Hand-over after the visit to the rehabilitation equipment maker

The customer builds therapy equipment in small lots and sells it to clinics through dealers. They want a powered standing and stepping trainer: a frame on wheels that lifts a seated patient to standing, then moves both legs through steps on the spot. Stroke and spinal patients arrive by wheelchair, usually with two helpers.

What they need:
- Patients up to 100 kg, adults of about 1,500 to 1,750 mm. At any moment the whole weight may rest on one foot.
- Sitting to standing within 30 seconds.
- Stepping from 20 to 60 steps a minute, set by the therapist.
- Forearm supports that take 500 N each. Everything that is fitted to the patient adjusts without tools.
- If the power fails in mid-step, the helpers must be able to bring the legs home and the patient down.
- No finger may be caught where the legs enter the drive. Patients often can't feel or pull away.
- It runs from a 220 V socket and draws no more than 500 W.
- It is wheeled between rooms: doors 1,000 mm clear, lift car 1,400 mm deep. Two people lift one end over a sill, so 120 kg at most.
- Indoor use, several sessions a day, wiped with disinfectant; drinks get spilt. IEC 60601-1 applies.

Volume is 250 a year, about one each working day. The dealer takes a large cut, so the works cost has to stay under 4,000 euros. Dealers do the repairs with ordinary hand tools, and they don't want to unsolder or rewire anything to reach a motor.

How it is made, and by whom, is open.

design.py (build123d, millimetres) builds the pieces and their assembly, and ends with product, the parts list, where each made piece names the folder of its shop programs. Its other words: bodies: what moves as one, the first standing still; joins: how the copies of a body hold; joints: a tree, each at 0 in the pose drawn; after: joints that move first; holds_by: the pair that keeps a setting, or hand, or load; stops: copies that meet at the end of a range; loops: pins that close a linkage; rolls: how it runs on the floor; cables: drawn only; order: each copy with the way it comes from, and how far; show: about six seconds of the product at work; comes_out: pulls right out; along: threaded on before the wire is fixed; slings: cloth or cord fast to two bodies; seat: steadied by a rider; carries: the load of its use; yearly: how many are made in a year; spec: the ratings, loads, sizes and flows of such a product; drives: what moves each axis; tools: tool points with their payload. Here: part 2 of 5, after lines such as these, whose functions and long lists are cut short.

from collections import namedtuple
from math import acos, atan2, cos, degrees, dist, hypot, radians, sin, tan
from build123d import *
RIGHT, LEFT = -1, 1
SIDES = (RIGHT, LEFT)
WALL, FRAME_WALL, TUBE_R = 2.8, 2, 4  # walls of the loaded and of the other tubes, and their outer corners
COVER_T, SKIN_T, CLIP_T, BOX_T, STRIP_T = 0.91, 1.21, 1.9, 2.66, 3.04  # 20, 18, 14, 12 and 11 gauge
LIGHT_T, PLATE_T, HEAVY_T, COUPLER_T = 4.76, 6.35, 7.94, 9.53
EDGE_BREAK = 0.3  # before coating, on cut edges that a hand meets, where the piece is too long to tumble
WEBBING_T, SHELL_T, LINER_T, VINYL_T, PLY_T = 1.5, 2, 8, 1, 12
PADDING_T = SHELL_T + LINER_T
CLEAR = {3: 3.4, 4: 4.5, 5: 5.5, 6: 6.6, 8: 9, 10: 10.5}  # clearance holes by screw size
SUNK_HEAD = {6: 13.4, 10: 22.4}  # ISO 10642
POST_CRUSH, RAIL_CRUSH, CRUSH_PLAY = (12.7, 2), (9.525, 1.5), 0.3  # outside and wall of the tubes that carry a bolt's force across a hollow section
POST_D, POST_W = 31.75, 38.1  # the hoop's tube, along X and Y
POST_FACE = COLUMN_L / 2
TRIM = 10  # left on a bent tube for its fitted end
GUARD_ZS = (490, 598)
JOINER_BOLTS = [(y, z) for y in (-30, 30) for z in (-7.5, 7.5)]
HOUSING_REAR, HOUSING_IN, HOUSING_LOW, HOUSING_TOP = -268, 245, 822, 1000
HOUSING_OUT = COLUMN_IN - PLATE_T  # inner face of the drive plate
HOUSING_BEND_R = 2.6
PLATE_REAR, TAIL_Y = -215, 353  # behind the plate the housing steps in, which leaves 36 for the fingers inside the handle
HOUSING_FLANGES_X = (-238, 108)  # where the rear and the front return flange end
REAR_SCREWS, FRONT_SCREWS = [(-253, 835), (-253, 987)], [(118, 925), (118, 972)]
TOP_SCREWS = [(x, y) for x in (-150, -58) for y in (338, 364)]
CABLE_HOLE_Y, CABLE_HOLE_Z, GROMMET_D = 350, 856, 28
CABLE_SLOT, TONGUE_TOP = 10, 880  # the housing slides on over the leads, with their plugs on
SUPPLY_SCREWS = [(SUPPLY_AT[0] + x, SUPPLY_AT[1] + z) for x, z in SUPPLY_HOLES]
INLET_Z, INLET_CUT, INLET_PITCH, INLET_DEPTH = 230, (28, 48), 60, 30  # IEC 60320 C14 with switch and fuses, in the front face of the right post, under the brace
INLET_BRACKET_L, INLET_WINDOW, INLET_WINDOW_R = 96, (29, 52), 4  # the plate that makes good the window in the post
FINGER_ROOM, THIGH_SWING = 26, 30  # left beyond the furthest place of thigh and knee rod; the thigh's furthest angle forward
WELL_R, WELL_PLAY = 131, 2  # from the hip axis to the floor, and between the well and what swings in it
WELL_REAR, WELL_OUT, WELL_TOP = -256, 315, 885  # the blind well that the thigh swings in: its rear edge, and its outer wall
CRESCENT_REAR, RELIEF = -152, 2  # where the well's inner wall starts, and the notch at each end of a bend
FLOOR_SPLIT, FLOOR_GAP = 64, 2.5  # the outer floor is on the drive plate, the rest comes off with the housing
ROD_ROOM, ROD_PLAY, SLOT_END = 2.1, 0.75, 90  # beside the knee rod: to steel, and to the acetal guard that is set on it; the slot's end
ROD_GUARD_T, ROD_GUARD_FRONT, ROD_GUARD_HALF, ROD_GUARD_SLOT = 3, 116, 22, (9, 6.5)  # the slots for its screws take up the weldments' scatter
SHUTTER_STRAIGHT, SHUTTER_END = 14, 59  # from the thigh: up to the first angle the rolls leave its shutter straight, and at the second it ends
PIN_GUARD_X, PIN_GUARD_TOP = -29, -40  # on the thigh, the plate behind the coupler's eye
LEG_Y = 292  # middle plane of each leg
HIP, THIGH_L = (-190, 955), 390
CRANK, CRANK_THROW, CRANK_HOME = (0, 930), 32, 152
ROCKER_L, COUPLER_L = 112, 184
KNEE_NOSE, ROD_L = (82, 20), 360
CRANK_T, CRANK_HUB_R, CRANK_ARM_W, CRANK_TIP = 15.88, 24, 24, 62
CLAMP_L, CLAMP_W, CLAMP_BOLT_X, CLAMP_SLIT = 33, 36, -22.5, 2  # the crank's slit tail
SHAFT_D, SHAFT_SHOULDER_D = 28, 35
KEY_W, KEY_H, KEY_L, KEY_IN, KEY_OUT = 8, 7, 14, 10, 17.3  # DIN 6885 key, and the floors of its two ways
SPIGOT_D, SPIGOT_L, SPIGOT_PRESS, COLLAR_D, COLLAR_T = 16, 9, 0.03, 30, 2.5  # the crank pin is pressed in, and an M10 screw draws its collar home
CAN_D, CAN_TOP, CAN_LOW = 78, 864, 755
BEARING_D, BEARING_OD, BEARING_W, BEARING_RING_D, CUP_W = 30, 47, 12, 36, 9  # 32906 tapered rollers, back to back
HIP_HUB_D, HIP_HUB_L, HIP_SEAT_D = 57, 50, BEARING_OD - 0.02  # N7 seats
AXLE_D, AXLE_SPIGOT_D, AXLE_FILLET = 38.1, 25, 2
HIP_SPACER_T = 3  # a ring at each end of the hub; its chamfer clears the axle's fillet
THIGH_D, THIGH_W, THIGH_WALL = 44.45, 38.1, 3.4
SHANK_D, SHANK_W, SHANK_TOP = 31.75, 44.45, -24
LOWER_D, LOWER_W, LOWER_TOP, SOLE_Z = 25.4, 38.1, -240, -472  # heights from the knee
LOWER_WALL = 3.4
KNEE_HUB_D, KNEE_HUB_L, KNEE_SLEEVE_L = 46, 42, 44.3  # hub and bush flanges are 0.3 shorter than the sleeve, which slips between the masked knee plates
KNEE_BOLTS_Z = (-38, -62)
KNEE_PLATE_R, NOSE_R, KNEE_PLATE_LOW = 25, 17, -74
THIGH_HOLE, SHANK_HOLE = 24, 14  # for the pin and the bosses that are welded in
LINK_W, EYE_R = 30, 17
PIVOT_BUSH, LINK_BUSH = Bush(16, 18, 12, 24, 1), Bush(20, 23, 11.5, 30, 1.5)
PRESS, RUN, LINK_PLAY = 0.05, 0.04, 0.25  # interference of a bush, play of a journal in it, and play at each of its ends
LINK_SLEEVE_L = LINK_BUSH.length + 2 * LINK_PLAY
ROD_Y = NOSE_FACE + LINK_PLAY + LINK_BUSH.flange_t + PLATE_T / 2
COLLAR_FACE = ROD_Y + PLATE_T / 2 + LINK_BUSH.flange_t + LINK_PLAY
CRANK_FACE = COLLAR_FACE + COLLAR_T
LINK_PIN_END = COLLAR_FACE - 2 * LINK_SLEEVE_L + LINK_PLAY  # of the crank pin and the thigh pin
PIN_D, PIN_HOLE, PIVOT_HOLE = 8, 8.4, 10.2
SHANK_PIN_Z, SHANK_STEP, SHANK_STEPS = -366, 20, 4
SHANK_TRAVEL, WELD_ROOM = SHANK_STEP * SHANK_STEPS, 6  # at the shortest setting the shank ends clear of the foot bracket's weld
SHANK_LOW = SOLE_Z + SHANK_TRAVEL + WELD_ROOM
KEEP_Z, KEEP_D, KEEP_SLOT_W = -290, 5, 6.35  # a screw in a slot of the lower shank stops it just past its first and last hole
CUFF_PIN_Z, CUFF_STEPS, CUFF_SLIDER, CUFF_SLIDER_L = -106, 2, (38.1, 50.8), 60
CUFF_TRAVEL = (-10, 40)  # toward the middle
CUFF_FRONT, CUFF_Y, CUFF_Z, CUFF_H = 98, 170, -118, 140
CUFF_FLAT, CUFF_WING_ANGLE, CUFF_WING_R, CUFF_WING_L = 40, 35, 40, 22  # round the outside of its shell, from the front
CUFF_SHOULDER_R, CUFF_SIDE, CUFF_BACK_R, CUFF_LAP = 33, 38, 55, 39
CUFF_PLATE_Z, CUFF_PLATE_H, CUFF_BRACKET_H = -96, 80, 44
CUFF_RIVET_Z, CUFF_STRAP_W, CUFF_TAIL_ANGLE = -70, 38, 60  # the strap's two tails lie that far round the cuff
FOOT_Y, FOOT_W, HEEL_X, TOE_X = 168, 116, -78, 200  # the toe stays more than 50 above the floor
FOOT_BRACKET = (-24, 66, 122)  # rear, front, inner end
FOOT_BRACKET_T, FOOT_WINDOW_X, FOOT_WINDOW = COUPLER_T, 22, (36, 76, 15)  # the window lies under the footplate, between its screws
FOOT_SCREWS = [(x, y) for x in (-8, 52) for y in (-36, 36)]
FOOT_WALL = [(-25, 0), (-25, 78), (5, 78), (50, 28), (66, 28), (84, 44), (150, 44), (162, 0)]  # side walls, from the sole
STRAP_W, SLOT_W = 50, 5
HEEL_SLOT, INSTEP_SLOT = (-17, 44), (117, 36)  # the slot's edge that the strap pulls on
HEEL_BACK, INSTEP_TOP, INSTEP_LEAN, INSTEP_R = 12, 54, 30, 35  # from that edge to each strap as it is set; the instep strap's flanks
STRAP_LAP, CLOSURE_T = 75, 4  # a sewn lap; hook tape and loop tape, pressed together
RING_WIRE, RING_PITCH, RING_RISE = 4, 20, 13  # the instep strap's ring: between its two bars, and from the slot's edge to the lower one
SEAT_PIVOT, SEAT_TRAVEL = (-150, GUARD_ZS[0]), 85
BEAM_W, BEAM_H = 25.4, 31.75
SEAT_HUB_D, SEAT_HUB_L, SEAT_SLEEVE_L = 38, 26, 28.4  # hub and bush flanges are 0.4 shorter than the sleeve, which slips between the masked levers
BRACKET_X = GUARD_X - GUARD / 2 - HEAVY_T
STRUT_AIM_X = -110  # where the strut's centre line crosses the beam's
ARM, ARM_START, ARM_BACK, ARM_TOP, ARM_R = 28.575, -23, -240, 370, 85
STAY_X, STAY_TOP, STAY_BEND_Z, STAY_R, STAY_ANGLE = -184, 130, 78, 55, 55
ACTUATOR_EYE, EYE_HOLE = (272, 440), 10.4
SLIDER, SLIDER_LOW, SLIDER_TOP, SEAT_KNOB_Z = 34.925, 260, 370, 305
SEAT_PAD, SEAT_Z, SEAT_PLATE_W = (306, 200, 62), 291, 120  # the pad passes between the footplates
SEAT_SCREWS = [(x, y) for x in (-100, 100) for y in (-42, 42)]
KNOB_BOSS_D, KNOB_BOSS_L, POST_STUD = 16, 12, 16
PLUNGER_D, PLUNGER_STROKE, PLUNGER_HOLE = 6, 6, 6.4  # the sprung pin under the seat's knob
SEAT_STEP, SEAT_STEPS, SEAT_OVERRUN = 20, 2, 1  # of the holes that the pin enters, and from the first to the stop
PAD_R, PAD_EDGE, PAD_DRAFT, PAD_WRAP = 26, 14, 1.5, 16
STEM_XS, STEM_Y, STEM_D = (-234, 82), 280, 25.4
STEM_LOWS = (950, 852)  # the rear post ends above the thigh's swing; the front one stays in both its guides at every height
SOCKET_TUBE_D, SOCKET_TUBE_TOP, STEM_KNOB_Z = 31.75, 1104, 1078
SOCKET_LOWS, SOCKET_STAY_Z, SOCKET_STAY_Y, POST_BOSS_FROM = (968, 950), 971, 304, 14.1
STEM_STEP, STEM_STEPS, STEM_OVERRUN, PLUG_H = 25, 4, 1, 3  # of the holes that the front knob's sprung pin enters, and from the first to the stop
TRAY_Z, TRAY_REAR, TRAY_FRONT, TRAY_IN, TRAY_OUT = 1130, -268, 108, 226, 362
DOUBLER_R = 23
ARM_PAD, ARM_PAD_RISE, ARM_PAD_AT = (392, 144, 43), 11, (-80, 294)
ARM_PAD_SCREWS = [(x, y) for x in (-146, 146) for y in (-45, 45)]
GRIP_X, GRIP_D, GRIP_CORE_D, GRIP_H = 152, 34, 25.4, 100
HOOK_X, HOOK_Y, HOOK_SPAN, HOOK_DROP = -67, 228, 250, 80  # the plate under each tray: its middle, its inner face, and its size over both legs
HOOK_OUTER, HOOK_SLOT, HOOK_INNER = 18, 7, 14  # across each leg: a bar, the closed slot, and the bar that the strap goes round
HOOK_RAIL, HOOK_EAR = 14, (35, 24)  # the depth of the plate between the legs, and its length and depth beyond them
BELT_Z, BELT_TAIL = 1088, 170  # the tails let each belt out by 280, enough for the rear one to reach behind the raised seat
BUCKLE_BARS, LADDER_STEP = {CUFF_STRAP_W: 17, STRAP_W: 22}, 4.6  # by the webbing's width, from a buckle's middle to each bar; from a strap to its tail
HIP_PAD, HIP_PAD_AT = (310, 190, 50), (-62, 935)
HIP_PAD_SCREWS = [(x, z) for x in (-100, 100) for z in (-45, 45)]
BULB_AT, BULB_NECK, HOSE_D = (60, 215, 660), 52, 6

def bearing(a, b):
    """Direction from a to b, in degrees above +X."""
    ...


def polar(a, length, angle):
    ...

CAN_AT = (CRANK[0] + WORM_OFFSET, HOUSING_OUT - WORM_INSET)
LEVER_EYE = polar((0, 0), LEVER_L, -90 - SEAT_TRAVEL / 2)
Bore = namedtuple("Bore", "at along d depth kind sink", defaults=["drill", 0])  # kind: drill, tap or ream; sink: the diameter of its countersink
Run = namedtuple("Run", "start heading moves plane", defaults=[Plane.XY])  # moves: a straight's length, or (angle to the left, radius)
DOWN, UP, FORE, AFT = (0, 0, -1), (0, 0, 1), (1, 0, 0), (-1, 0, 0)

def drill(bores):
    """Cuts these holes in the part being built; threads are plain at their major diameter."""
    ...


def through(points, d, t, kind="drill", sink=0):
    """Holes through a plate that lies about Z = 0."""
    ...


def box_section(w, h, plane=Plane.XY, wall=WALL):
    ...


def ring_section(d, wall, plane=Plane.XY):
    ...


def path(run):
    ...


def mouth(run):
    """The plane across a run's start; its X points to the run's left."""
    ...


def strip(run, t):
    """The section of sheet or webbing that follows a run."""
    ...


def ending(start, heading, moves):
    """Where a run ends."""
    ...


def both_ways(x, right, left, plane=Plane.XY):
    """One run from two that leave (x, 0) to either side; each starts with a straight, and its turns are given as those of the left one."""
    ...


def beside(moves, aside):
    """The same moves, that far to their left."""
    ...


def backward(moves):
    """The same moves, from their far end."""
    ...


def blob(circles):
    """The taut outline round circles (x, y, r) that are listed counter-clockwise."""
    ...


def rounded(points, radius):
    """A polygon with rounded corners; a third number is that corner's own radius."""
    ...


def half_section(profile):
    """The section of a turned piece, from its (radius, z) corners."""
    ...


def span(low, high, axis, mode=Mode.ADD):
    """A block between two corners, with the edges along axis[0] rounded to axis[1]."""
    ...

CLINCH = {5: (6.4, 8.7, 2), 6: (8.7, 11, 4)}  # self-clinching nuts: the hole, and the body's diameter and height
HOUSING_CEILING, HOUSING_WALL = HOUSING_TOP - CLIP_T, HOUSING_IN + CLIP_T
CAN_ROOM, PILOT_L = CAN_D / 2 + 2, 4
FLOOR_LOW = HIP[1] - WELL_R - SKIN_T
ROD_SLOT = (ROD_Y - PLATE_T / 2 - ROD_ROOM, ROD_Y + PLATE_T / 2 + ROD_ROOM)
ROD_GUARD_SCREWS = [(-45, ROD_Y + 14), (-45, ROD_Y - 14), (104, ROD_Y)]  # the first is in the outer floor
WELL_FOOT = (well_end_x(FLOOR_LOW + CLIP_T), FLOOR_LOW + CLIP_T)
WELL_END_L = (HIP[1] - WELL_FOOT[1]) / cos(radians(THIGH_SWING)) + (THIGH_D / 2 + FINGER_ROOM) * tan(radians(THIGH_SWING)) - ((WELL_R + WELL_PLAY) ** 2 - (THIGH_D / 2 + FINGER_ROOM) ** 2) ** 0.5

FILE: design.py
def well_wall(rear, face, t, way):
    """A wall of the well, bent up from a floor that lies that way along Y from its face, and cut off along the well's end."""
    front, corner = WELL_FOOT[0] - RELIEF, 2 * t
    run = Run((face + way * (corner + RELIEF), FLOOR_LOW + t / 2), 90 + 90 * way, [RELIEF, (-90 * way, 1.5 * t), WELL_TOP - FLOOR_LOW - corner], Plane.YZ.offset(rear))
    with BuildPart() as wall:
        extrude(strip(run, t), front - rear, FORE)
        split(bisect_by=Plane((WELL_FOOT[0], 0, WELL_FOOT[1]), z_dir=(-cos(radians(THIGH_SWING)), 0, -sin(radians(THIGH_SWING)))))
    return wall.part


def crank_guard(side):
    """The floor outside thigh and knee rod, on the drive plate, with the well's outer wall. The motor comes off its pilot and leaves the notch forward."""
    (x, y), rear, root, foot = CAN_AT, HOUSING_FLANGES_X[0] + FLOOR_GAP, WELL_OUT + 2 * CLIP_T + RELIEF, WELL_FOOT[0]
    near, step = y - PILOT_L - 1 - CAN_ROOM, PLATE_REAR + 0.5
    with BuildPart() as guard:
        with BuildSketch(Plane.XY.offset(FLOOR_LOW)):
            add(rounded([
                (rear, root), (foot, root), (foot, ROD_SLOT[1], 2), (FLOOR_SPLIT, ROD_SLOT[1], 2), (FLOOR_SPLIT, near, 2), (x - CAN_ROOM, near, CAN_ROOM), (x - CAN_ROOM, y + 16, 25),
                (x - 18, HOUSING_OUT - 2.5), (x - 18, HOUSING_OUT), (step, HOUSING_OUT), (step, TAIL_Y, 3), (rear, TAIL_Y)], 0))
            with Locations(ROD_GUARD_SCREWS[0]):
                Circle(CLINCH[5][0] / 2, mode=Mode.SUBTRACT)
        extrude(amount=CLIP_T)
        add(well_wall(rear, WELL_OUT, CLIP_T, 1))
        if side == RIGHT:  # the driver's way to a screw of the power supply
            x, z = SUPPLY_SCREWS[0]
            drill([Bore((x, WELL_OUT, z), (0, 1, 0), 8, CLIP_T + 1)])
    return guard.part


def make_left_crank_guard():
    return crank_guard(LEFT)


def make_right_crank_guard():
    return mirror(crank_guard(RIGHT), Plane.XZ)


def make_guard_corner():
    """On the drive plate, in the corner behind the motor that the housing's floor can't reach"""
    x, front = CAN_AT[0], CAN_AT[0] + CAN_D / 2
    with BuildPart() as corner:
        extrude(rounded([(x + 18, HOUSING_OUT), (x + 24, HOUSING_OUT - 6), (front, HOUSING_OUT - 10, 1), (front, HOUSING_OUT)], 0), CLIP_T / 2, both=True)
    return corner.part


def make_well_end():
    """Stands on the outer floor, beside the knee rod; the thigh's shutter passes over it"""
    with BuildPart() as end:
        with BuildSketch():
            Rectangle(WELL_END_L, WELL_OUT + CLIP_T - ROD_SLOT[1], align=(Align.MIN, Align.CENTER))
        extrude(amount=-CLIP_T)
    return end.part


def make_left_housing_floor():
    """Inside thigh and knee rod, behind the well and ahead of the motor; it comes off with the housing. The coupler's eye passes over its crescent wall."""
    (x, y), rear, front, tip = CAN_AT, HOUSING_REAR + CLIP_T, POST_FACE - CLIP_T, HOUSING_FLANGES_X[0]
    split_x, far, tail, (inner, outer) = FLOOR_SPLIT + FLOOR_GAP, HOUSING_OUT - CLIP_T - FLOOR_GAP, TAIL_Y - CLIP_T, ROD_SLOT
    root, before, after = inner - 2 * SKIN_T - RELIEF, CRESCENT_REAR - RELIEF, WELL_FOOT[0]
    with BuildPart() as floor:
        add(well_wall(CRESCENT_REAR, inner, SKIN_T, -1))
        with BuildSketch(Plane.XZ):
            with Locations(HIP):
                Circle(WELL_R)
        extrude(amount=-WELL_OUT, mode=Mode.SUBTRACT)
        with BuildSketch(Plane.XY.offset(FLOOR_LOW)):
            add(rounded([
                (rear, HOUSING_WALL, 4), (front, HOUSING_WALL, 4), (front, far, 4), (x + CAN_ROOM, far, 3), (x + CAN_ROOM, y - 14, 20), (split_x + 6, y - CAN_ROOM), (split_x, y - CAN_ROOM),
                (split_x, outer, 3), (SLOT_END, outer, 3), (SLOT_END, inner, 3), (after, inner), (after, root), (before, root), (before, inner),
                (WELL_REAR, inner, 5), (WELL_REAR, WELL_OUT, 5), (tip, WELL_OUT, 3), (tip, tail), (rear, tail, 4)], 0))
            with Locations(ROD_GUARD_SCREWS[1:]):
                Circle(CLINCH[5][0] / 2, mode=Mode.SUBTRACT)
        extrude(amount=SKIN_T)
    return floor.part


def make_right_housing_floor():
    return mirror(make_left_housing_floor(), Plane.XZ)


def make_rod_guard():
    """Both lips of the knee rod's slot, in one piece under the floors: it is centred on the rod with two feelers, and then screwed tight"""
    slot = PLATE_T + 2 * ROD_PLAY
    with BuildPart() as guard:
        with BuildSketch():
            add(rounded([(WELL_FOOT[0], -ROD_GUARD_HALF), (ROD_GUARD_FRONT, -ROD_GUARD_HALF), (ROD_GUARD_FRONT, ROD_GUARD_HALF), (WELL_FOOT[0], ROD_GUARD_HALF)], 6))
            add(rounded([(WELL_FOOT[0], -slot / 2 - 2), (WELL_FOOT[0] + 4, -slot / 2), (SLOT_END, -slot / 2, 3), (SLOT_END, slot / 2, 3), (WELL_FOOT[0] + 4, slot / 2), (WELL_FOOT[0], slot / 2 + 2)], 0), mode=Mode.SUBTRACT)
            with Locations([(x, y - ROD_Y) for x, y in ROD_GUARD_SCREWS]):
                SlotOverall(*ROD_GUARD_SLOT, rotation=90, mode=Mode.SUBTRACT)
        extrude(amount=-ROD_GUARD_T)
    return guard.part


HOUSING_SCREWS = [(at, y) for places, y in ((REAR_SCREWS, TAIL_Y), (FRONT_SCREWS, HOUSING_OUT)) for at in places]  # each with the outer face of its flange


def folded_housing():
    """Round the cable hole, a flat tongue takes the front flange's place."""
    outer, bend = HOUSING_BEND_R + CLIP_T, (90, HOUSING_BEND_R + CLIP_T / 2)
    (rear_end, front_end), (rear_tip, front_tip) = (y - HOUSING_IN - 2 * outer for y in (TAIL_Y, HOUSING_OUT)), HOUSING_FLANGES_X
    run = Run((rear_tip, TAIL_Y - CLIP_T / 2), 180, [
        rear_tip - HOUSING_REAR - outer, bend, rear_end, bend, POST_FACE - HOUSING_REAR - 2 * outer, bend, front_end, bend, POST_FACE - outer - front_tip], Plane.XY.offset(HOUSING_LOW))
    with BuildPart() as housing:
        extrude(strip(run, CLIP_T), HOUSING_CEILING - HOUSING_LOW, UP)
        span((front_tip, HOUSING_OUT - outer - CLIP_T, HOUSING_LOW), (POST_FACE, HOUSING_OUT, TONGUE_TOP + 2.5), None, Mode.SUBTRACT)
        span((POST_FACE - CLIP_T, CABLE_HOLE_Y, HOUSING_LOW), (POST_FACE, HOUSING_OUT, TONGUE_TOP), None)
        span((front_tip, CABLE_HOLE_Y, CABLE_HOLE_Z - CABLE_SLOT / 2), (POST_FACE, HOUSING_OUT, CABLE_HOLE_Z + CABLE_SLOT / 2), None, Mode.SUBTRACT)
        drill([Bore((HIP_PAD_AT[0] + x, HOUSING_IN, HIP_PAD_AT[1] + z), (0, 1, 0), CLEAR[6], CLIP_T + 1) for x, z in HIP_PAD_SCREWS])
        drill([Bore((POST_FACE, CABLE_HOLE_Y, CABLE_HOLE_Z), AFT, GROMMET_D, CLIP_T + 1), *(Bore((x, y, z), (0, -1, 0), CLINCH[6][0], CLIP_T + 1) for (x, z), y in HOUSING_SCREWS)])
    return housing.part


def make_left_housing():
    """Its lower edge is broken by hand, as the seams are dressed."""
    folded = folded_housing()
    with BuildPart() as housing:
        add(folded)
        chamfer(housing.edges().group_by(Axis.Z)[0], EDGE_BREAK)
    return housing.part


def make_right_housing():
    return mirror(make_left_housing(), Plane.XZ)


def make_housing_top():
    with BuildPart() as top:
        with BuildSketch():
            step = [(PLATE_REAR + 0.5, HOUSING_OUT, 1), (PLATE_REAR + 0.5, TAIL_Y, 3), (HOUSING_REAR, TAIL_Y)]
            add(rounded([(HOUSING_REAR, HOUSING_IN), (POST_FACE, HOUSING_IN), (POST_FACE, HOUSING_OUT), *step], HOUSING_BEND_R + CLIP_T))
            with Locations(TOP_SCREWS):
                Circle(CLEAR[5] / 2, mode=Mode.SUBTRACT)
            with Locations([(x, STEM_Y) for x in STEM_XS]):
                Circle(SOCKET_TUBE_D / 2 + 0.1, mode=Mode.SUBTRACT)
        extrude(amount=CLIP_T / 2, both=True)
    return top.part


def socket_stay(x, wall_x):
    """Ties the foot of a post socket into a corner of the housing."""
    with BuildPart() as stay:
        with BuildSketch():
            add(rounded([(x, HOUSING_WALL), (wall_x, HOUSING_WALL, 4), (wall_x, SOCKET_STAY_Y), (x, SOCKET_STAY_Y)][::1 if wall_x > x else -1], 0))
            with Locations((x, STEM_Y)):
                Circle(SOCKET_TUBE_D / 2 + 0.1, mode=Mode.SUBTRACT)
        extrude(amount=CLIP_T / 2, both=True)
    return stay.part


def make_rear_socket_stay():
    return socket_stay(STEM_XS[0], HOUSING_REAR + CLIP_T)


def make_front_socket_stay():
    return socket_stay(STEM_XS[1], POST_FACE - CLIP_T)


POST_STOP_Z = STEM_LOWS[1] - PLUG_H - STEM_OVERRUN


def make_post_stop():
    """The front post lands on it, in the housing's corner."""
    rear, far, front = STEM_XS[1] - STEM_D / 2, STEM_Y + STEM_D / 2, POST_FACE - CLIP_T
    with BuildPart() as stop:
        extrude(rounded([(rear, HOUSING_WALL), (front, HOUSING_WALL, 4), (front, far), (rear, far, STEM_D / 2)], 0), STRIP_T / 2, both=True)
    return stop.part


def socket_bores(low):
    return [Bore((SOCKET_TUBE_D / 2, 0, STEM_KNOB_Z - low), AFT, KNOB_BOSS_D, FRAME_WALL + 4)]


def socket_tube(low):
    with BuildPart() as tube:
        extrude(ring_section(SOCKET_TUBE_D, FRAME_WALL), SOCKET_TUBE_TOP - low)
        drill(socket_bores(low))
    return tube.part


def make_post_socket():
    return socket_tube(SOCKET_LOWS[0])


def make_guide_socket():
    return socket_tube(SOCKET_LOWS[1])


INLET_SCREWS = [(0, way * INLET_PITCH / 2) for way in (-1, 1)]
INLET_BRACKET_BORES = through(INLET_SCREWS, 3, LIGHT_T, "tap")


def make_inlet_bracket():
    """Welded over the window in the right front post, which shuts the inlet's terminals in."""
    with BuildPart() as bracket:
        with BuildSketch():
            RectangleRounded(POST_W, INLET_BRACKET_L, 10)
            RectangleRounded(*INLET_CUT, 1.5, mode=Mode.SUBTRACT)
        extrude(amount=LIGHT_T / 2, both=True)
        drill(INLET_BRACKET_BORES)
    return bracket.part


# ======================================================================== Turned pieces (about Z)

EDGE, WELD_EDGE = 0.5, 2  # chamfers on turned ends, and on ends that are welded flush
AXLE_SHOULDER = HOUSING_OUT - LEG_Y - HIP_HUB_L / 2  # from the drive plate to the hub
AXLE_RELIEF, AXLE_L = AXLE_SHOULDER + HIP_HUB_L - 1, AXLE_SHOULDER + HIP_HUB_L + 13  # between them, M30 x 1.5
JOURNAL_D = BEARING_D - 0.01  # g6: the cones stand still and slide on, and the nut sets their play
AXLE_ROOT_D, AXLE_RELIEF_W, CENTRE_HOLE = 27.6, 3.15, 3


def turned(profile):
    with BuildPart() as piece:
        revolve(half_section(profile), Axis.Z)
    return piece.part


def make_hip_axle():
    r, spigot, journal, root, major = (d / 2 for d in (AXLE_D, AXLE_SPIGOT_D, JOURNAL_D, AXLE_ROOT_D, BEARING_D))
    thread_from = AXLE_RELIEF + AXLE_RELIEF_W
    with BuildPart() as axle:
        add(turned([
            (0, -PLATE_T), (spigot - WELD_EDGE, -PLATE_T), (spigot, WELD_EDGE - PLATE_T), (spigot, 0), (r, 0), (r, AXLE_SHOULDER - EDGE), (r - EDGE, AXLE_SHOULDER),
            (journal, AXLE_SHOULDER), (journal, AXLE_RELIEF), (root, AXLE_RELIEF), (root, thread_from), (major, thread_from), (major, AXLE_L - 1.2), (root, AXLE_L),
            (CENTRE_HOLE * tan(radians(30)), AXLE_L), (0, AXLE_L - CENTRE_HOLE)]))
        shoulder = axle.edges().filter_by(GeomType.CIRCLE).filter_by_position(Axis.Z, AXLE_SHOULDER - 0.1, AXLE_SHOULDER + 0.1)
        fillet(shoulder.sort_by(SortBy.RADIUS)[0], AXLE_FILLET)
    return axle.part


HIP_SPACER_BORE = BEARING_D + 0.1


def make_hip_spacer():
    """Its chamfered side lies at Z = 0, and faces away from the bearing."""
    bore, r = HIP_SPACER_BORE / 2, AXLE_D / 2
    return turned([(bore + AXLE_FILLET, 0), (r, 0), (r, HIP_SPACER_T), (bore, HIP_SPACER_T), (bore, AXLE_FILLET)])


LINK_JOURNAL_D, PIN_THREAD, PIN_DRILLED = LINK_BUSH.bore - RUN, 14, 18  # M6
CRANK_JOURNAL_L, CRANK_PIN_L = COLLAR_FACE - LINK_PIN_END, CRANK_FACE + SPIGOT_L - LINK_PIN_END
SPIGOT_THREAD, SPIGOT_DRILLED = 15.5, 18  # M10
THIGH_PIN_SIZE = (THIGH_HOLE - 0.1, LEG_Y + THIGH_W / 2 + WELD_EDGE - LINK_PIN_END, LINK_JOURNAL_D, LINK_SLEEVE_L)  # diameter and length, then those of its turned-down end
BAR_BOSS_SIZE = (POST_CRUSH[0], POST_D, POST_CRUSH[0], 0)


def tapped_pin(d, length, end_d, end_l):
    """Its tapped end lies at Z = 0; the other end is chamfered for a flush weld."""
    r, end = d / 2, end_d / 2
    step = [(r, -end_l), (end, -end_l)] if end_l else []
    return turned([
        (0, -length), (r - WELD_EDGE, -length), (r, WELD_EDGE - length), *step, (end, -EDGE), (end - EDGE, 0),
        (3, 0), (3, -PIN_THREAD), (2.5, -PIN_THREAD), (2.5, -PIN_DRILLED), (0, -PIN_DRILLED - 1.5)])


def make_crank_pin():
    """The journal's end lies at Z = 0."""
    journal, collar, spigot = (d / 2 for d in (LINK_JOURNAL_D, COLLAR_D, SPIGOT_D + SPIGOT_PRESS))
    end, thread, drilled = -CRANK_PIN_L, SPIGOT_THREAD - CRANK_PIN_L, SPIGOT_DRILLED - CRANK_PIN_L
    return turned([
        (5, end), (spigot - EDGE, end), (spigot, end + EDGE), (spigot, end + SPIGOT_L), (collar, end + SPIGOT_L), (collar, -CRANK_JOURNAL_L), (journal, -CRANK_JOURNAL_L),
        (journal, -EDGE), (journal - EDGE, 0), (3, 0), (3, -PIN_THREAD), (2.5, -PIN_THREAD), (2.5, drilled + 1), (4.25, drilled), (4.25, thread), (5, thread)])


def make_thigh_pin():
    return tapped_pin(*THIGH_PIN_SIZE)


def make_handlebar_boss():
    return tapped_pin(*BAR_BOSS_SIZE)


def ring_profile(bore, d, length):
    """A plain ring with broken edges."""
    a, b = bore / 2, d / 2
    return [(a + EDGE, 0), (b - EDGE, 0), (b, EDGE), (b, length - EDGE), (b - EDGE, length), (a + EDGE, length), (a, length - EDGE), (a, EDGE)]


HIP_HUB_BORE, HIP_SEAT_L = 42, BEARING_W + HIP_SPACER_T


def make_hip_hub():
    ring = ring_profile(HIP_SEAT_D, HIP_HUB_D, HIP_HUB_L)
    seat, step = HIP_SEAT_D / 2, HIP_HUB_BORE / 2
    return turned([*ring[:7], (seat, HIP_HUB_L - HIP_SEAT_L), (step, HIP_HUB_L - HIP_SEAT_L), (step, HIP_SEAT_L), (seat, HIP_SEAT_L), ring[7]])


KNEE_HUB = (PIVOT_BUSH.d, KNEE_HUB_D, KNEE_HUB_L)  # bore, outside, length
SEAT_HUB = (PIVOT_BUSH.d, SEAT_HUB_D, SEAT_HUB_L)
KNEE_SLEEVE = (PIVOT_HOLE, PIVOT_BUSH.bore - RUN, KNEE_SLEEVE_L)
SEAT_SLEEVE = (PIVOT_HOLE, PIVOT_BUSH.bore - RUN, SEAT_SLEEVE_L)
NOSE_SLEEVE = (8.1, LINK_JOURNAL_D, LINK_SLEEVE_L)
SHANK_BOSS = (PIN_HOLE, SHANK_HOLE - 0.1, SHANK_W)
POST_BOSS, PLUNGER_BOSS = ((d, KNOB_BOSS_D, KNOB_BOSS_L) for d in (8, 10))  # M8 and M10


def make_knee_hub():
    return turned(ring_profile(*KNEE_HUB))


def make_seat_hub():
    return turned(ring_profile(*SEAT_HUB))


def make_knee_sleeve():
    return turned(ring_profile(*KNEE_SLEEVE))


def make_seat_sleeve():
    return turned(ring_profile(*SEAT_SLEEVE))


def make_nose_sleeve():
    return turned(ring_profile(*NOSE_SLEEVE))


def make_shank_boss():
    return turned(ring_profile(*SHANK_BOSS))


def make_post_boss():
    return turned(ring_profile(*POST_BOSS))


def make_plunger_boss():
    return turned(ring_profile(*PLUNGER_BOSS))


HOLDER_D, HOLDER_SPIGOT, HOLDER_L, HOLDER_BORE, HOLDER_THREAD = 15.875, 12, 50, 8.5, 24  # M8 x 1; the sensor goes in from the column, with its plug on


def sensor_holder_profile():
    r, bore, spigot = HOLDER_D / 2, HOLDER_BORE / 2, HOLDER_SPIGOT / 2
    return [(bore, -PLATE_T), (spigot - EDGE, -PLATE_T), (spigot, EDGE - PLATE_T), (spigot, 0), (r, 0),
            (r, HOLDER_L - EDGE), (r - EDGE, HOLDER_L), (4, HOLDER_L), (4, HOLDER_L - HOLDER_THREAD), (bore, HOLDER_L - HOLDER_THREAD)]


def make_sensor_holder():
    return turned(sensor_holder_profile())


GRIP_CORE_L, GRIP_THREAD, GRIP_DRILLED = GRIP_H - 4, 22, 28  # M8


def make_grip_core():
    r, top = GRIP_CORE_D / 2, GRIP_CORE_L
    return turned([(4, 0), (r - EDGE, 0), (r, EDGE), (r, top - 1), (r - 1, top), (0, top), (0, GRIP_DRILLED + 2), (3.4, GRIP_DRILLED), (3.4, GRIP_THREAD), (4, GRIP_THREAD)])


# ======================================================================== Legs (thigh from the hip, the rest from the knee; left side)

SHAFT_BORE = Bore((0, 0, -CRANK_T / 2), UP, SHAFT_D, CRANK_T, sink=SHAFT_D + 1)  # H7

CRANK_BORES = [
    Bore((CRANK_THROW, 0, -CRANK_T / 2), UP, SPIGOT_D - 0.5, CRANK_T, sink=SUNK_HEAD[10]), *through([(CRANK_THROW, 0)], SPIGOT_D, CRANK_T, "ream", SPIGOT_D + 1),
    Bore((CLAMP_BOLT_X, CLAMP_W / 2, 0), (0, -1, 0), CLEAR[8], (CLAMP_W - CLAMP_SLIT) / 2 + 0.5),
    Bore((CLAMP_BOLT_X, -CLAMP_W / 2, 0), (0, 1, 0), 8, CLAMP_W / 2, "tap")]


def crank_blank():
    with BuildPart() as blank:
        with BuildSketch():
            add(blob([(0, 0, CRANK_HUB_R), (CRANK_TIP - CRANK_ARM_W / 2, 0, CRANK_ARM_W / 2)]))
            RectangleRounded(CLAMP_L, CLAMP_W, 3, align=(Align.MAX, Align.CENTER))
            Circle(SHAFT_D / 2 - 0.4, mode=Mode.SUBTRACT)  # left for boring
        extrude(amount=CRANK_T / 2, both=True)
    return blank.part


def make_crank():
    """Keyed, and clamped by its slit tail. The arm runs on past the pin as the flag that the home sensor sees."""
    with BuildPart() as crank:
        add(crank_blank())
        drill([SHAFT_BORE, *CRANK_BORES])
        span((0, -KEY_W / 2, -CRANK_T), (KEY_OUT, KEY_W / 2, CRANK_T), None, Mode.SUBTRACT)
        span((-CLAMP_L, -CLAMP_SLIT / 2, -CRANK_T), (0, CLAMP_SLIT / 2, CRANK_T), None, Mode.SUBTRACT)
    return crank.part


def link_bores(length, t, faces):
    """Each is chamfered on the face that its bush enters by."""
    return [Bore((x, 0, face * t / 2), (0, 0, -face), LINK_BUSH.d, t, "ream", LINK_BUSH.d + 1) for x, face in zip((0, length), faces)]


COUPLER_BORES, ROD_BORES = link_bores(COUPLER_L, COUPLER_T, (1, 1)), link_bores(ROD_L, PLATE_T, (1, -1))


def flat_link(length, t, bores):
    with BuildPart() as link:
        with BuildSketch() as outline:
            Rectangle(length, LINK_W, align=(Align.MIN, Align.CENTER))
            with Locations((0, 0), (length, 0)):
                Circle(EYE_R)
            fillet(outline.vertices().filter_by_position(Axis.X, 1, length - 1).filter_by(lambda corner: abs(corner.Y) > 1), LINK_W)
        extrude(amount=t / 2, both=True)
        drill(bores)
    return link.part


def make_coupler():
    return flat_link(COUPLER_L, COUPLER_T, COUPLER_BORES)


def make_knee_rod():
    return flat_link(ROD_L, PLATE_T, ROD_BORES)


def cope_depth(hub_d, tube_d):
    """How near the hub's axis a coped tube ends, leaving a land on each tip."""
    return ((hub_d / 2) ** 2 - (tube_d / 2 - 1) ** 2) ** 0.5


THIGH_ENDS = (-THIGH_L + cope_depth(KNEE_HUB_D, THIGH_D), -cope_depth(HIP_HUB_D, THIGH_D))
THIGH_BORES = [Bore((0, -THIGH_W / 2, -ROCKER_L), (0, 1, 0), THIGH_HOLE, THIGH_W)]


def make_thigh():
    with BuildPart() as thigh:
        extrude(box_section(THIGH_D, THIGH_W, Plane.XY.offset(THIGH_ENDS[0]), THIGH_WALL), THIGH_ENDS[1] - THIGH_ENDS[0])
        with BuildSketch(Plane.XZ):
            Circle(HIP_HUB_D / 2)
            with Locations((0, -THIGH_L)):
                Circle(KNEE_HUB_D / 2)
        extrude(amount=THIGH_W, both=True, mode=Mode.SUBTRACT)
        drill(THIGH_BORES)
    return thigh.part


def make_thigh_shutter():
    """Rolled about the hip axis, it roofs the well ahead of the thigh at every angle, and so hides coupler and crank"""
    r, angle = WELL_R - CLIP_T, SHUTTER_STRAIGHT
    root = THIGH_D / 2 + CLIP_T / 2 * sin(radians(angle))
    lead = (r * sin(radians(angle)) - root) / cos(radians(angle))
    run = Run(polar(polar((0, 0), r, angle - 90), -lead, angle), angle, [lead, (SHUTTER_END - angle, r)], Plane.XZ)
    with BuildPart() as shutter:
        extrude(strip(run, CLIP_T), THIGH_W / 2, both=True)
    return shutter.part


PIN_GUARD_LOW = -((WELL_R - WELL_PLAY) ** 2 - PIN_GUARD_X ** 2) ** 0.5


def make_pin_guard():
    """Fills the way between thigh and housing wall, so that nothing in the well reaches the coupler's eye; its middle lies at Z = 0"""
    face, corner = LEG_Y - THIGH_W / 2, 2 * CLIP_T
    run = Run((PIN_GUARD_X + CLIP_T / 2, HOUSING_WALL + 2 * WELL_PLAY), 90, [face - HOUSING_WALL - 2 * WELL_PLAY - corner, (-90, 1.5 * CLIP_T), -PIN_GUARD_X - corner - THIGH_HOLE / 2 - 3])
    with BuildPart() as guard:
        extrude(strip(run, CLIP_T), (PIN_GUARD_TOP - PIN_GUARD_LOW) / 2, both=True)
    return guard.part


SHANK_BORES = [
    *(Bore((0, -SHANK_W / 2, z), (0, 1, 0), SHANK_HOLE, SHANK_W) for z in KNEE_BOLTS_Z),
    *(Bore((-SHANK_D / 2, 0, z), FORE, PIN_HOLE, SHANK_D) for z in [*(CUFF_PIN_Z - k * SHANK_STEP for k in range(CUFF_STEPS + 1)), SHANK_PIN_Z]),
    Bore((0, SHANK_W / 2, KEEP_Z), (0, -1, 0), KEEP_D, WALL, "tap")]


def make_shank():
    with BuildPart() as shank:
        extrude(box_section(SHANK_D, SHANK_W, Plane.XY.offset(SHANK_LOW)), SHANK_TOP - SHANK_LOW)
        chamfer([edge for end in shank.faces().filter_by(Axis.Z) for edge in end.outer_wire().edges()], EDGE_BREAK)
        drill(SHANK_BORES)
    return shank.part


KNEE_PLATE_BORES = through([(0, 0)], PIVOT_HOLE, PLATE_T)  # drilled in line, once both plates are on the shank


def knee_plate(nose):
    """Its two bolts set it on the shank; a seam down each side then carries the knee's moment"""
    foot = KNEE_PLATE_LOW + 11
    with BuildPart() as plate:
        with BuildSketch():
            add(blob([(0, 0, KNEE_PLATE_R), (-4, foot, 11), (4, foot, 11)]))
            if nose:
                add(blob([(0, 0, KNEE_PLATE_R), (10, -20, 20), (*KNEE_NOSE, NOSE_R), (22, 22, 22)]))
                with Locations(KNEE_NOSE):
                    Circle(8.2 / 2, mode=Mode.SUBTRACT)
            with Locations([(0, z) for z in KNEE_BOLTS_Z]):
                Circle(CLEAR[8] / 2, mode=Mode.SUBTRACT)
        extrude(amount=PLATE_T / 2, both=True)
        drill(KNEE_PLATE_BORES)
    return plate.part


def make_inner_knee_plate():
    return knee_plate(nose=True)


def make_outer_knee_plate():
    return knee_plate(nose=False)


LOWER_SHANK_BORES = [Bore((-LOWER_D / 2, 0, SHANK_PIN_Z - k * SHANK_STEP), FORE, PIN_HOLE, LOWER_D) for k in range(SHANK_STEPS + 1)]


def make_lower_shank():
    with BuildPart() as lower:
        extrude(box_section(LOWER_D, LOWER_W, Plane.XY.offset(SOLE_Z), LOWER_WALL), LOWER_TOP - SOLE_Z)
        drill(LOWER_SHANK_BORES)
        with BuildSketch(Plane.XZ):
            with Locations((0, KEEP_Z - SHANK_TRAVEL / 2)):
                SlotCenterToCenter(SHANK_TRAVEL, KEEP_SLOT_W, rotation=90)
        extrude(amount=-LOWER_W, mode=Mode.SUBTRACT)
    return lower.part


FOOT_BRACKET_BORES = through([(x, FOOT_Y + y) for x, y in FOOT_SCREWS], 6, FOOT_BRACKET_T, "tap")


def make_foot_bracket():
    rear, front, inner = FOOT_BRACKET
    outer = LEG_Y + LOWER_W / 2 + 6
    with BuildPart() as bracket:
        with BuildSketch():
            add(rounded([(rear, inner), (front, inner), (front, LEG_Y - 30, 30), (-rear, outer), (rear, outer)], 6))
            with Locations((FOOT_WINDOW_X, FOOT_Y)):
                RectangleRounded(*FOOT_WINDOW, mode=Mode.SUBTRACT)
        extrude(amount=FOOT_BRACKET_T / 2, both=True)
        drill(FOOT_BRACKET_BORES)
    return bracket.part


def make_footplate():
    """Its underside lies at Z = 0; the sole runs out past the walls as heel and toe."""
    half, rear, front = FOOT_W / 2 - 2 * STRIP_T, FOOT_WALL[0][0], FOOT_WALL[-1][0]
    height, bend, low = FOOT_WALL[1][1], (90, 1.5 * STRIP_T), 2 * STRIP_T + 4
    run = Run((STRIP_T / 2 - FOOT_W / 2, height), -90, [height - 2 * STRIP_T, bend, 2 * half, bend, height - 2 * STRIP_T], Plane.YZ.offset(rear))
    with BuildPart() as plate:
        extrude(strip(run, STRIP_T), front - rear, FORE)
        with BuildSketch(Plane.XZ):
            add(rounded([(rear, -1, 0), (front, -1, 0), (front, low + 4), *FOOT_WALL[-2:0:-1]], 6))
            with Locations((HEEL_SLOT[0] + SLOT_W / 2, HEEL_SLOT[1])):
                RectangleRounded(SLOT_W, STRAP_W + 4, 1.5, mode=Mode.SUBTRACT)
            with Locations((INSTEP_SLOT[0], INSTEP_SLOT[1] - SLOT_W / 2)):
                RectangleRounded(STRAP_W + 4, SLOT_W, 1.5, mode=Mode.SUBTRACT)
        extrude(amount=FOOT_W, both=True, mode=Mode.INTERSECT)
        extrude(rounded([(HEEL_X, 1 - half, half - 6), (TOE_X, 1 - half), (TOE_X, half - 1), (HEEL_X, half - 1, half - 6)], 18), STRIP_T, UP)
        drill([Bore((x, y, 0), UP, CLEAR[6], STRIP_T + 1) for x, y in FOOT_SCREWS])
    return plate.part


# Each foot strap is sewn round the outer wall's bar, crosses the foot, turns round a bar on the inner side, and closes on its own back
# with hook-and-loop tape. X runs inward from the footplate's middle, Y from the slots' edges.
WALL_X, SEAM = (FOOT_W - STRIP_T) / 2, WEBBING_T + 0.05  # the middle of each wall; from one layer of webbing to the next
WALL_TURN, BACK_TURN = ((t + WEBBING_T) / 2 + 0.05 for t in (STRIP_T, CLOSURE_T))  # of the webbing round a wall, and where it doubles back
RING_BAR = polar((WALL_X, RING_RISE), RING_PITCH, 90 + INSTEP_LEAN)
Strap = namedtuple("Strap", "lap root arch bar heading")  # the moves of its sewn end, of its start outside the wall, and on to the bar that it leaves at that heading


def foot_strap(lap, root, rising, falling, bar, heading):
    """Fits the level run between the two flanks."""
    end = ending((-WALL_X - WALL_TURN, 0), 90, [*root, *rising, *falling])
    return Strap(lap, root, [*rising, polar(bar, BACK_TURN, heading + 90)[0] - end[0], *falling], bar, heading)


def heel_course():
    corner, bend = (-90, 4), (-90, 2.5)
    return foot_strap([HEEL_BACK - SEAM - bend[1], bend, STRAP_LAP], [HEEL_BACK - corner[1], corner], [], [corner, HEEL_BACK - corner[1]], (WALL_X, 0), 90)


def instep_course():
    lean, rise, shoulder = radians(INSTEP_LEAN), 12, (INSTEP_LEAN - 90, INSTEP_R)
    flank = lambda low, r=INSTEP_R, top=INSTEP_TOP: (top - r * (1 - sin(lean)) - low) / cos(lean)
    root, inside = [rise, (-INSTEP_LEAN, 7)], [rise + 6.2, (-INSTEP_LEAN, 2.5)]
    lap = [*inside, flank(ending((0, 0), 90, inside)[1], INSTEP_R - SEAM, INSTEP_TOP - SEAM), *beside([shoulder], -SEAM), 20]
    return foot_strap(lap, root, [flank(ending((0, 0), 90, root)[1]), shoulder], [shoulder, flank(RING_BAR[1] - BACK_TURN * sin(lean))], RING_BAR, 90 + INSTEP_LEAN)


HEEL_STRAP, INSTEP_STRAP = heel_course(), instep_course()


def webbing(run, t=WEBBING_T):
    with BuildPart() as band:
        extrude(strip(run, t), STRAP_W / 2, both=True)
    return band.part


def doubled_strap(strap):
    start = ending((WALL_TURN - WALL_X, 0), 90, strap.lap)
    return webbing(Run(start, 180, [*backward(strap.lap), (-180, WALL_TURN), *strap.root, *strap.arch, (180, BACK_TURN), *backward(beside(strap.arch, 2 * BACK_TURN))]))


def make_heel_strap():
    """It can be let out by 20 behind the heel."""
    return doubled_strap(HEEL_STRAP)


def make_instep_strap():
    """Set 86 over the sole; with half its closure still shut, it gives 60 to 120."""
    return doubled_strap(INSTEP_STRAP)


CUFF_SLIDER_BORES = [Bore((-CUFF_SLIDER[0] / 2, 0, 0), FORE, PIN_HOLE, CUFF_SLIDER[0])]


def make_cuff_slider():
    with BuildPart() as slider:
        extrude(box_section(*CUFF_SLIDER), CUFF_SLIDER_L / 2, both=True)
        drill(CUFF_SLIDER_BORES)
    return slider.part


CUFF_BRACKET_FACE = CUFF_FRONT + CLIP_T + WEBBING_T + PLATE_T


def make_cuff_bracket():
    """From the slider's inner face forward, then across in front of the shin, where the cuff's stud runs in its slot."""
    y, inner = LEG_Y - CUFF_SLIDER[1] / 2 - PLATE_T / 2, 12.8
    bend = inner + PLATE_T / 2
    run = Run((-12, y), 0, [CUFF_BRACKET_FACE - PLATE_T - inner + 12, (-90, bend), y - bend - CUFF_Y + CUFF_TRAVEL[1] + 14])
    with BuildPart() as bracket:
        extrude(strip(run, PLATE_T), CUFF_BRACKET_H / 2, both=True)
        fillet(bracket.edges().filter_by(Axis.X).group_by(Axis.Y)[0], 18)
        with BuildSketch(Plane.YZ.offset(CUFF_BRACKET_FACE)):
            with Locations((CUFF_Y - sum(CUFF_TRAVEL) / 2, 0)):
                SlotOverall(CUFF_TRAVEL[1] - CUFF_TRAVEL[0] + 6, CLEAR[6])
        extrude(amount=-PLATE_T, mode=Mode.SUBTRACT)
    return bracket.part


def cuff_wing(out, length=CUFF_WING_L):
    """From the front's middle to the plate's edge, that far outside the shell. The cuff's origin is that middle, on the shell and at the knee's height."""
    return [CUFF_FLAT / 2, (CUFF_WING_ANGLE, CUFF_WING_R + out), length]


def cuff_shoulder(out, tighter=0):
    return [*cuff_wing(out), (90 - CUFF_WING_ANGLE, CUFF_SHOULDER_R + out - tighter)]


CUFF_RIVETS = [  # on the plate's outer face
    Plane((x, side * y, CUFF_RIVET_Z), UP, (*polar((0, 0), 1, side * CUFF_WING_ANGLE), 0))
    for x, y in [ending((CLIP_T, 0), 90, cuff_wing(CLIP_T, CUFF_WING_L / 2))] for side in SIDES]


def make_cuff_plate():
    wing = cuff_wing(CLIP_T / 2)
    with BuildPart() as plate:
        extrude(strip(both_ways(CLIP_T / 2, wing, wing, Plane.XY.offset(CUFF_PLATE_Z)), CLIP_T), CUFF_PLATE_H / 2, both=True)
        fillet(plate.edges().filter_by(GeomType.LINE).filter_by(lambda e: abs(e.length - CLIP_T) < 0.01), 12)
        drill([Bore((0, 0, CUFF_PIN_Z), FORE, 6, CLIP_T), *(Bore(at.origin, -at.z_dir, 4.3, CLIP_T + 1) for at in CUFF_RIVETS)])
    return plate.part


def cuff_layer(out, t):
    """At the back one end tucks inside the other, so that the strap draws the cuff to the calf."""
    inner, outer = ([*cuff_shoulder(out), CUFF_SIDE - tuck, (90, CUFF_BACK_R + out), CUFF_LAP] for tuck in (PADDING_T + 0.2, 0))
    with BuildPart() as layer:
        extrude(strip(both_ways(out, inner, outer, Plane.XY.offset(CUFF_Z)), t), CUFF_H / 2, both=True)
        fillet(layer.edges().filter_by(Axis.X).filter_by(lambda e: abs(e.length - t) < 0.01 and e.center().X < -PADDING_T and abs(e.center().Y) < CUFF_FLAT / 2 - 0.5), 15)
    return layer.part


def make_cuff():
    with BuildPart() as cuff:
        add(cuff_layer(-SHELL_T / 2, SHELL_T))
        drill([Bore(at.origin, -at.z_dir, 4.1, CLIP_T + SHELL_T + 1) for at in CUFF_RIVETS])
    return cuff.part


def make_cuff_liner():
    return cuff_layer(-SHELL_T - LINER_T / 2, LINER_T)


CUFF_BACK = ending((0, 0), 90, [*cuff_shoulder(0), CUFF_SIDE, (90, CUFF_BACK_R)])  # where the back's flat begins


def make_cuff_strap():
    """Round the outside of the plate, where the stud pins it, and back through both ends of the buckle: it, not the cloth, draws the shin."""
    front, back = CLIP_T + WEBBING_T / 2, CUFF_BACK_R + WEBBING_T / 2
    shoulder, to_bar = cuff_shoulder(front, CLIP_T / (1 - sin(radians(CUFF_WING_ANGLE)))), CUFF_BACK[1] - BUCKLE_BARS[CUFF_STRAP_W]
    side = ending((front, 0), 90, shoulder)[0] - CUFF_BACK[0] - CUFF_BACK_R
    half = [*shoulder, side, (90, back), to_bar, (-180, LADDER_STEP / 2), to_bar, (-CUFF_TAIL_ANGLE, back + LADDER_STEP), 10]
    with BuildPart() as strap:
        extrude(strip(both_ways(front, half, half, Plane.XY.offset(CUFF_PIN_Z)), WEBBING_T), CUFF_STRAP_W / 2, both=True)
        drill([Bore((CLIP_T, 0, CUFF_PIN_Z), FORE, CLEAR[6], WEBBING_T + 1)])
    return strap.part


# ======================================================================== Seat lift (from its pivot)

BEAM_L = BRACKET_X - SEAT_PIVOT[0]
BEAM_START = cope_depth(SEAT_HUB_D, BEAM_H)
STRUT_AIM = STRUT_AIM_X - SEAT_PIVOT[0]
STRUT_SLOPE = bearing((STRUT_AIM, 0), (BEAM_L, GUARD_ZS[1] - GUARD_ZS[0]))
STRUT_L = dist((STRUT_AIM, 0), (BEAM_L, GUARD_ZS[1] - GUARD_ZS[0]))
STRUT_TIP = 5  # along the strut, from where its centre line crosses the beam's
BRACKET_PLATE_BORES = through(JOINER_BOLTS, 6, HEAVY_T, "tap")


def make_bracket_plate():
    with BuildPart() as plate:
        with BuildSketch():
            RectangleRounded(84, 44, 5)
            Circle(4, mode=Mode.SUBTRACT)  # vents the tube
        extrude(amount=HEAVY_T / 2, both=True)
        drill(BRACKET_PLATE_BORES)
    return plate.part


def make_bracket_beam():
    with BuildPart() as beam:
        extrude(box_section(BEAM_W, BEAM_H, Plane.YZ.offset(BEAM_START)), BEAM_L - BEAM_START)
        Cylinder(SEAT_HUB_D / 2, 2 * BEAM_W, rotation=(90, 0, 0), mode=Mode.SUBTRACT)
    return beam.part


def make_bracket_strut():
    """Along X; one end is mitred to its plate, the other scarfed to the top of the beam."""
    slope = radians(STRUT_SLOPE)
    with BuildPart() as strut:
        extrude(box_section(BEAM_W, BEAM_H, Plane.YZ.offset(STRUT_TIP)), STRUT_L + TRIM)
        split(bisect_by=Plane((STRUT_L, 0, 0), z_dir=(-cos(slope), 0, sin(slope))))
        split(bisect_by=Plane((0, 0, BEAM_H / 2 / cos(slope)), z_dir=(sin(slope), 0, cos(slope))))
    return strut.part


def make_actuator_lug():
    """The origin is the eye."""
    top = SEAT_PIVOT[1] - ACTUATOR_EYE[1] + 8
    with BuildPart() as lug:
        with BuildSketch():
            add(blob([(0, 0, 16), (52, top - 26, 4), (52, top - 4, 4), (-12, top - 4, 4)]))
            Circle(EYE_HOLE / 2, mode=Mode.SUBTRACT)
        extrude(amount=PLATE_T / 2, both=True)
    return lug.part


ARM_RUN = Run((ARM_START, 0), 180, [ARM_START - ARM_BACK - ARM_R, (-90, ARM_R), ARM_TOP - ARM_R], Plane.XZ)
STAY_RUN = Run((STAY_X, STAY_TOP), -90, [STAY_TOP - STAY_BEND_Z, (STAY_ANGLE, STAY_R), 58], Plane.XZ)
SEAT_ARM_BORES = [Bore((ARM_BACK - ARM / 2, 0, SEAT_KNOB_Z + k * SEAT_STEP), FORE, PLUNGER_HOLE, WALL + 2) for k in range(SEAT_STEPS + 1)]


def make_seat_arm():
    with BuildPart() as arm:
        sweep(box_section(ARM, ARM, mouth(ARM_RUN)), path(ARM_RUN))
        drill(SEAT_ARM_BORES)
    return arm.part


def make_seat_stay():
    with BuildPart() as stay:
        sweep(box_section(ARM, ARM, mouth(STAY_RUN)), path(STAY_RUN))
        split(bisect_by=Plane.XY.offset(ARM / 2))
    return stay.part


def make_stay_cap():
    """Closes the stay, ties it to the arm, and is the seat's lower stop."""
    rear, front, half = ARM_BACK + ARM / 2, STAY_X + ARM / 2, ARM / 2
    with BuildPart() as cap:
        extrude(rounded([(rear, -half), (front, -half, TUBE_R), (front, half, TUBE_R), (rear, half)], 0), LIGHT_T, UP)
    return cap.part


def make_seat_lever():
    with BuildPart() as lever:
        with BuildSketch():
            add(blob([(0, 0, 20), (-92, 2, 7), (-92, -8, 7), (*LEVER_EYE, 16)]))
            with Locations((0, 0), LEVER_EYE):
                Circle(EYE_HOLE / 2, mode=Mode.SUBTRACT)
        extrude(amount=PLATE_T / 2, both=True)
    return lever.part


SEAT_SLIDER_BORES = [Bore((-SLIDER / 2, 0, SEAT_KNOB_Z), FORE, CLEAR[8], WALL + 2)]


def make_seat_slider():
    with BuildPart() as slider:
        extrude(box_section(SLIDER, SLIDER, Plane.XY.offset(SLIDER_LOW)), SLIDER_TOP - SLIDER_LOW)
        drill(SEAT_SLIDER_BORES)
    return slider.part


def make_seat_plate():
    """In the frame of the pad, whose X runs up the arm."""
    low, high, half = STAY_TOP + LIGHT_T + SEAT_OVERRUN - SEAT_Z, SEAT_PAD[0] / 2 - 30, SEAT_PLATE_W / 2
    with BuildPart() as plate:
        with BuildSketch():
            add(rounded([(low, -20, 3), (low + 35, -half), (high, -half), (high, half), (low + 35, half), (low, 20, 3)], 12))
            with Locations(SEAT_SCREWS):
                Circle(CLEAR[6] / 2, mode=Mode.SUBTRACT)
        extrude(amount=-STRIP_T)
    return plate.part


# ======================================================================== Pads (board at Z = 0), forearm supports and belt

T_NUT_D = 7.5


def pad_plan(size, inset, z=0):
    with BuildSketch(Plane.XY.offset(z)) as plan:
        RectangleRounded(size[0] - 2 * inset, size[1] - 2 * inset, PAD_R - inset)
    return plan.sketch


def pad_board(size, screws):
    """Rebated underneath for the edge of the cover."""
    with BuildPart() as board:
        extrude(pad_plan(size, VINYL_T, VINYL_T), PLY_T - VINYL_T)
        extrude(pad_plan(size, PAD_WRAP), VINYL_T)
        drill([Bore((x, y, 0), UP, T_NUT_D, PLY_T) for x, y in screws])
    return board.part


def cushion(size, inset, rise=0):
    """All that lies above the board; with a rise, the front half is thicker."""
    top = size[2] - inset
    with BuildPart() as pad:
        extrude(pad_plan(size, inset, PLY_T), top + rise - PLY_T, taper=PAD_DRAFT)
        if rise:
            step = rounded([(-size[0], top), (-30 + inset / 7, top, 90 + inset), (20 + inset / 7, top + rise, 90 - inset), (size[0], top + rise), (size[0], top + 2 * rise), (-size[0], top + 2 * rise)], 0)
            extrude(Plane.XZ * step, size[1], both=True, mode=Mode.SUBTRACT)
        crown = pad.faces().filter_by(lambda face: face.normal_at().Z > 0.5)
        fillet([e for e in crown.edges() if sum(e in face.edges() for face in crown) == 1], PAD_EDGE - inset)
    return pad.part


def pad_form(size, inset, rise=0):
    """The whole pad, that far under the outside of its cover."""
    with BuildPart() as form:
        add(cushion(size, inset, rise))
        extrude(pad_plan(size, inset, inset), PLY_T - inset)
    return form.part


def pad_cover(size, rise=0):
    """Vinyl, stretched over the pad and stapled under its board."""
    with BuildPart() as cover:
        add(pad_form(size, 0, rise))
        add(pad_form(size, VINYL_T, rise), mode=Mode.SUBTRACT)
        extrude(pad_plan(size, PAD_WRAP), VINYL_T, mode=Mode.SUBTRACT)
    return cover.part


def make_seat_board():
    return pad_board(SEAT_PAD, SEAT_SCREWS)


def make_seat_foam():
    return cushion(SEAT_PAD, VINYL_T)


def make_seat_cover():
    return pad_cover(SEAT_PAD)


def make_forearm_board():
    return pad_board(ARM_PAD, ARM_PAD_SCREWS)


def make_forearm_foam():
    return cushion(ARM_PAD, VINYL_T, ARM_PAD_RISE)


def make_forearm_cover():
    return pad_cover(ARM_PAD, ARM_PAD_RISE)


def make_hip_board():
    return pad_board(HIP_PAD, HIP_PAD_SCREWS)


HOSE_BORES = [Bore((way * (BULB_AT[0] - HIP_PAD_AT[0]), -HIP_PAD[1] / 2, HOUSING_IN - BULB_AT[1]), (0, 1, 0), HOSE_D + 1, 3) for way in (-1, 1)]  # one cover serves either side


def make_hip_cover():
    with BuildPart() as cover:
        add(pad_cover(HIP_PAD))
        drill(HOSE_BORES)
    return cover.part


def make_tray():
    """Turned over, it serves the right side."""
    nose = GRIP_D / 2 + 17
    with BuildPart() as tray:
        with BuildSketch():
            add(rounded([(TRAY_REAR, TRAY_IN), (TRAY_FRONT, TRAY_IN), (TRAY_FRONT, TRAY_OUT), (TRAY_REAR, TRAY_OUT)], 22))
            add(blob([(TRAY_FRONT - nose, STEM_Y, nose), (GRIP_X, STEM_Y, nose)]))
        extrude(amount=STRIP_T / 2, both=True)
        drill(through([(GRIP_X, STEM_Y)], CLEAR[8], STRIP_T) + through([(ARM_PAD_AT[0] + x, ARM_PAD_AT[1] + y) for x, y in ARM_PAD_SCREWS], CLEAR[6], STRIP_T))
    return tray.part


HOOK_BAR_X = HOOK_SPAN / 2 - HOOK_OUTER - HOOK_SLOT  # from the plate's middle to the slot's edge that the strap lies on
HOOK_SLOTS = [(way * (HOOK_BAR_X + HOOK_SLOT / 2), BELT_Z - TRAY_Z) for way in (-1, 1)]


def make_belt_hook():
    """Its top edge is welded under the tray. Each strap goes through a closed slot, so that it stays on however slack it is. The rear slot lies about 20 ahead of
    the hip axis and takes both belts, one round each of its bars, to set a slim patient's pelvis there."""
    inner, outer, ear = HOOK_BAR_X - HOOK_INNER, HOOK_SPAN / 2, HOOK_SPAN / 2 + HOOK_EAR[0]
    half = [(inner, -HOOK_RAIL, 6), (inner, -HOOK_DROP, 6), (outer, -HOOK_DROP, 10), (outer, -HOOK_EAR[1], 12), (ear, -HOOK_EAR[1], 8), (ear, 0, 0)]
    with BuildPart() as hook:
        with BuildSketch():
            add(rounded([*((-x, y, r) for x, y, r in half[::-1]), *half], 0))
            with Locations(HOOK_SLOTS):
                RectangleRounded(HOOK_SLOT, STRAP_W + 4, 2, mode=Mode.SUBTRACT)
        extrude(amount=PLATE_T / 2, both=True)
    return hook.part


def make_grip_doubler():
    """Lies under the tray's nose, from the front post to the grip."""
    with BuildPart() as doubler:
        with BuildSketch():
            add(blob([(0, 0, DOUBLER_R), (GRIP_X - STEM_XS[1], 0, DOUBLER_R)]))
            Circle(STEM_D / 2 + 0.1, mode=Mode.SUBTRACT)
            with Locations((GRIP_X - STEM_XS[1], 0)):
                Circle(CLEAR[8] / 2, mode=Mode.SUBTRACT)
        extrude(amount=-LIGHT_T)
    return doubler.part


def post_bores(low):
    return [Bore((STEM_D / 2, 0, STEM_KNOB_Z - low - k * STEM_STEP), AFT, PLUNGER_HOLE, WALL + 2) for k in range(STEM_STEPS + 1)]


def forearm_post(low):
    with BuildPart() as post:
        extrude(ring_section(STEM_D, WALL), TRAY_Z - low)
        drill(post_bores(low))
    return post.part


def make_rear_post():
    """Its clamp screw seats on the rim of a hole."""
    return forearm_post(STEM_LOWS[0])


def make_front_post():
    """The sprung pin in one of its holes sets the height."""
    return forearm_post(STEM_LOWS[1])


BELT_SLACK = 0.45  # between the strap and the bar that it bends round
BELT_FACE = -HOOK_BAR_X - BELT_SLACK  # from the hook's middle to where the rear straps lie on their pad
SLIDE_FACE = BELT_FACE + SEAM + 0.05
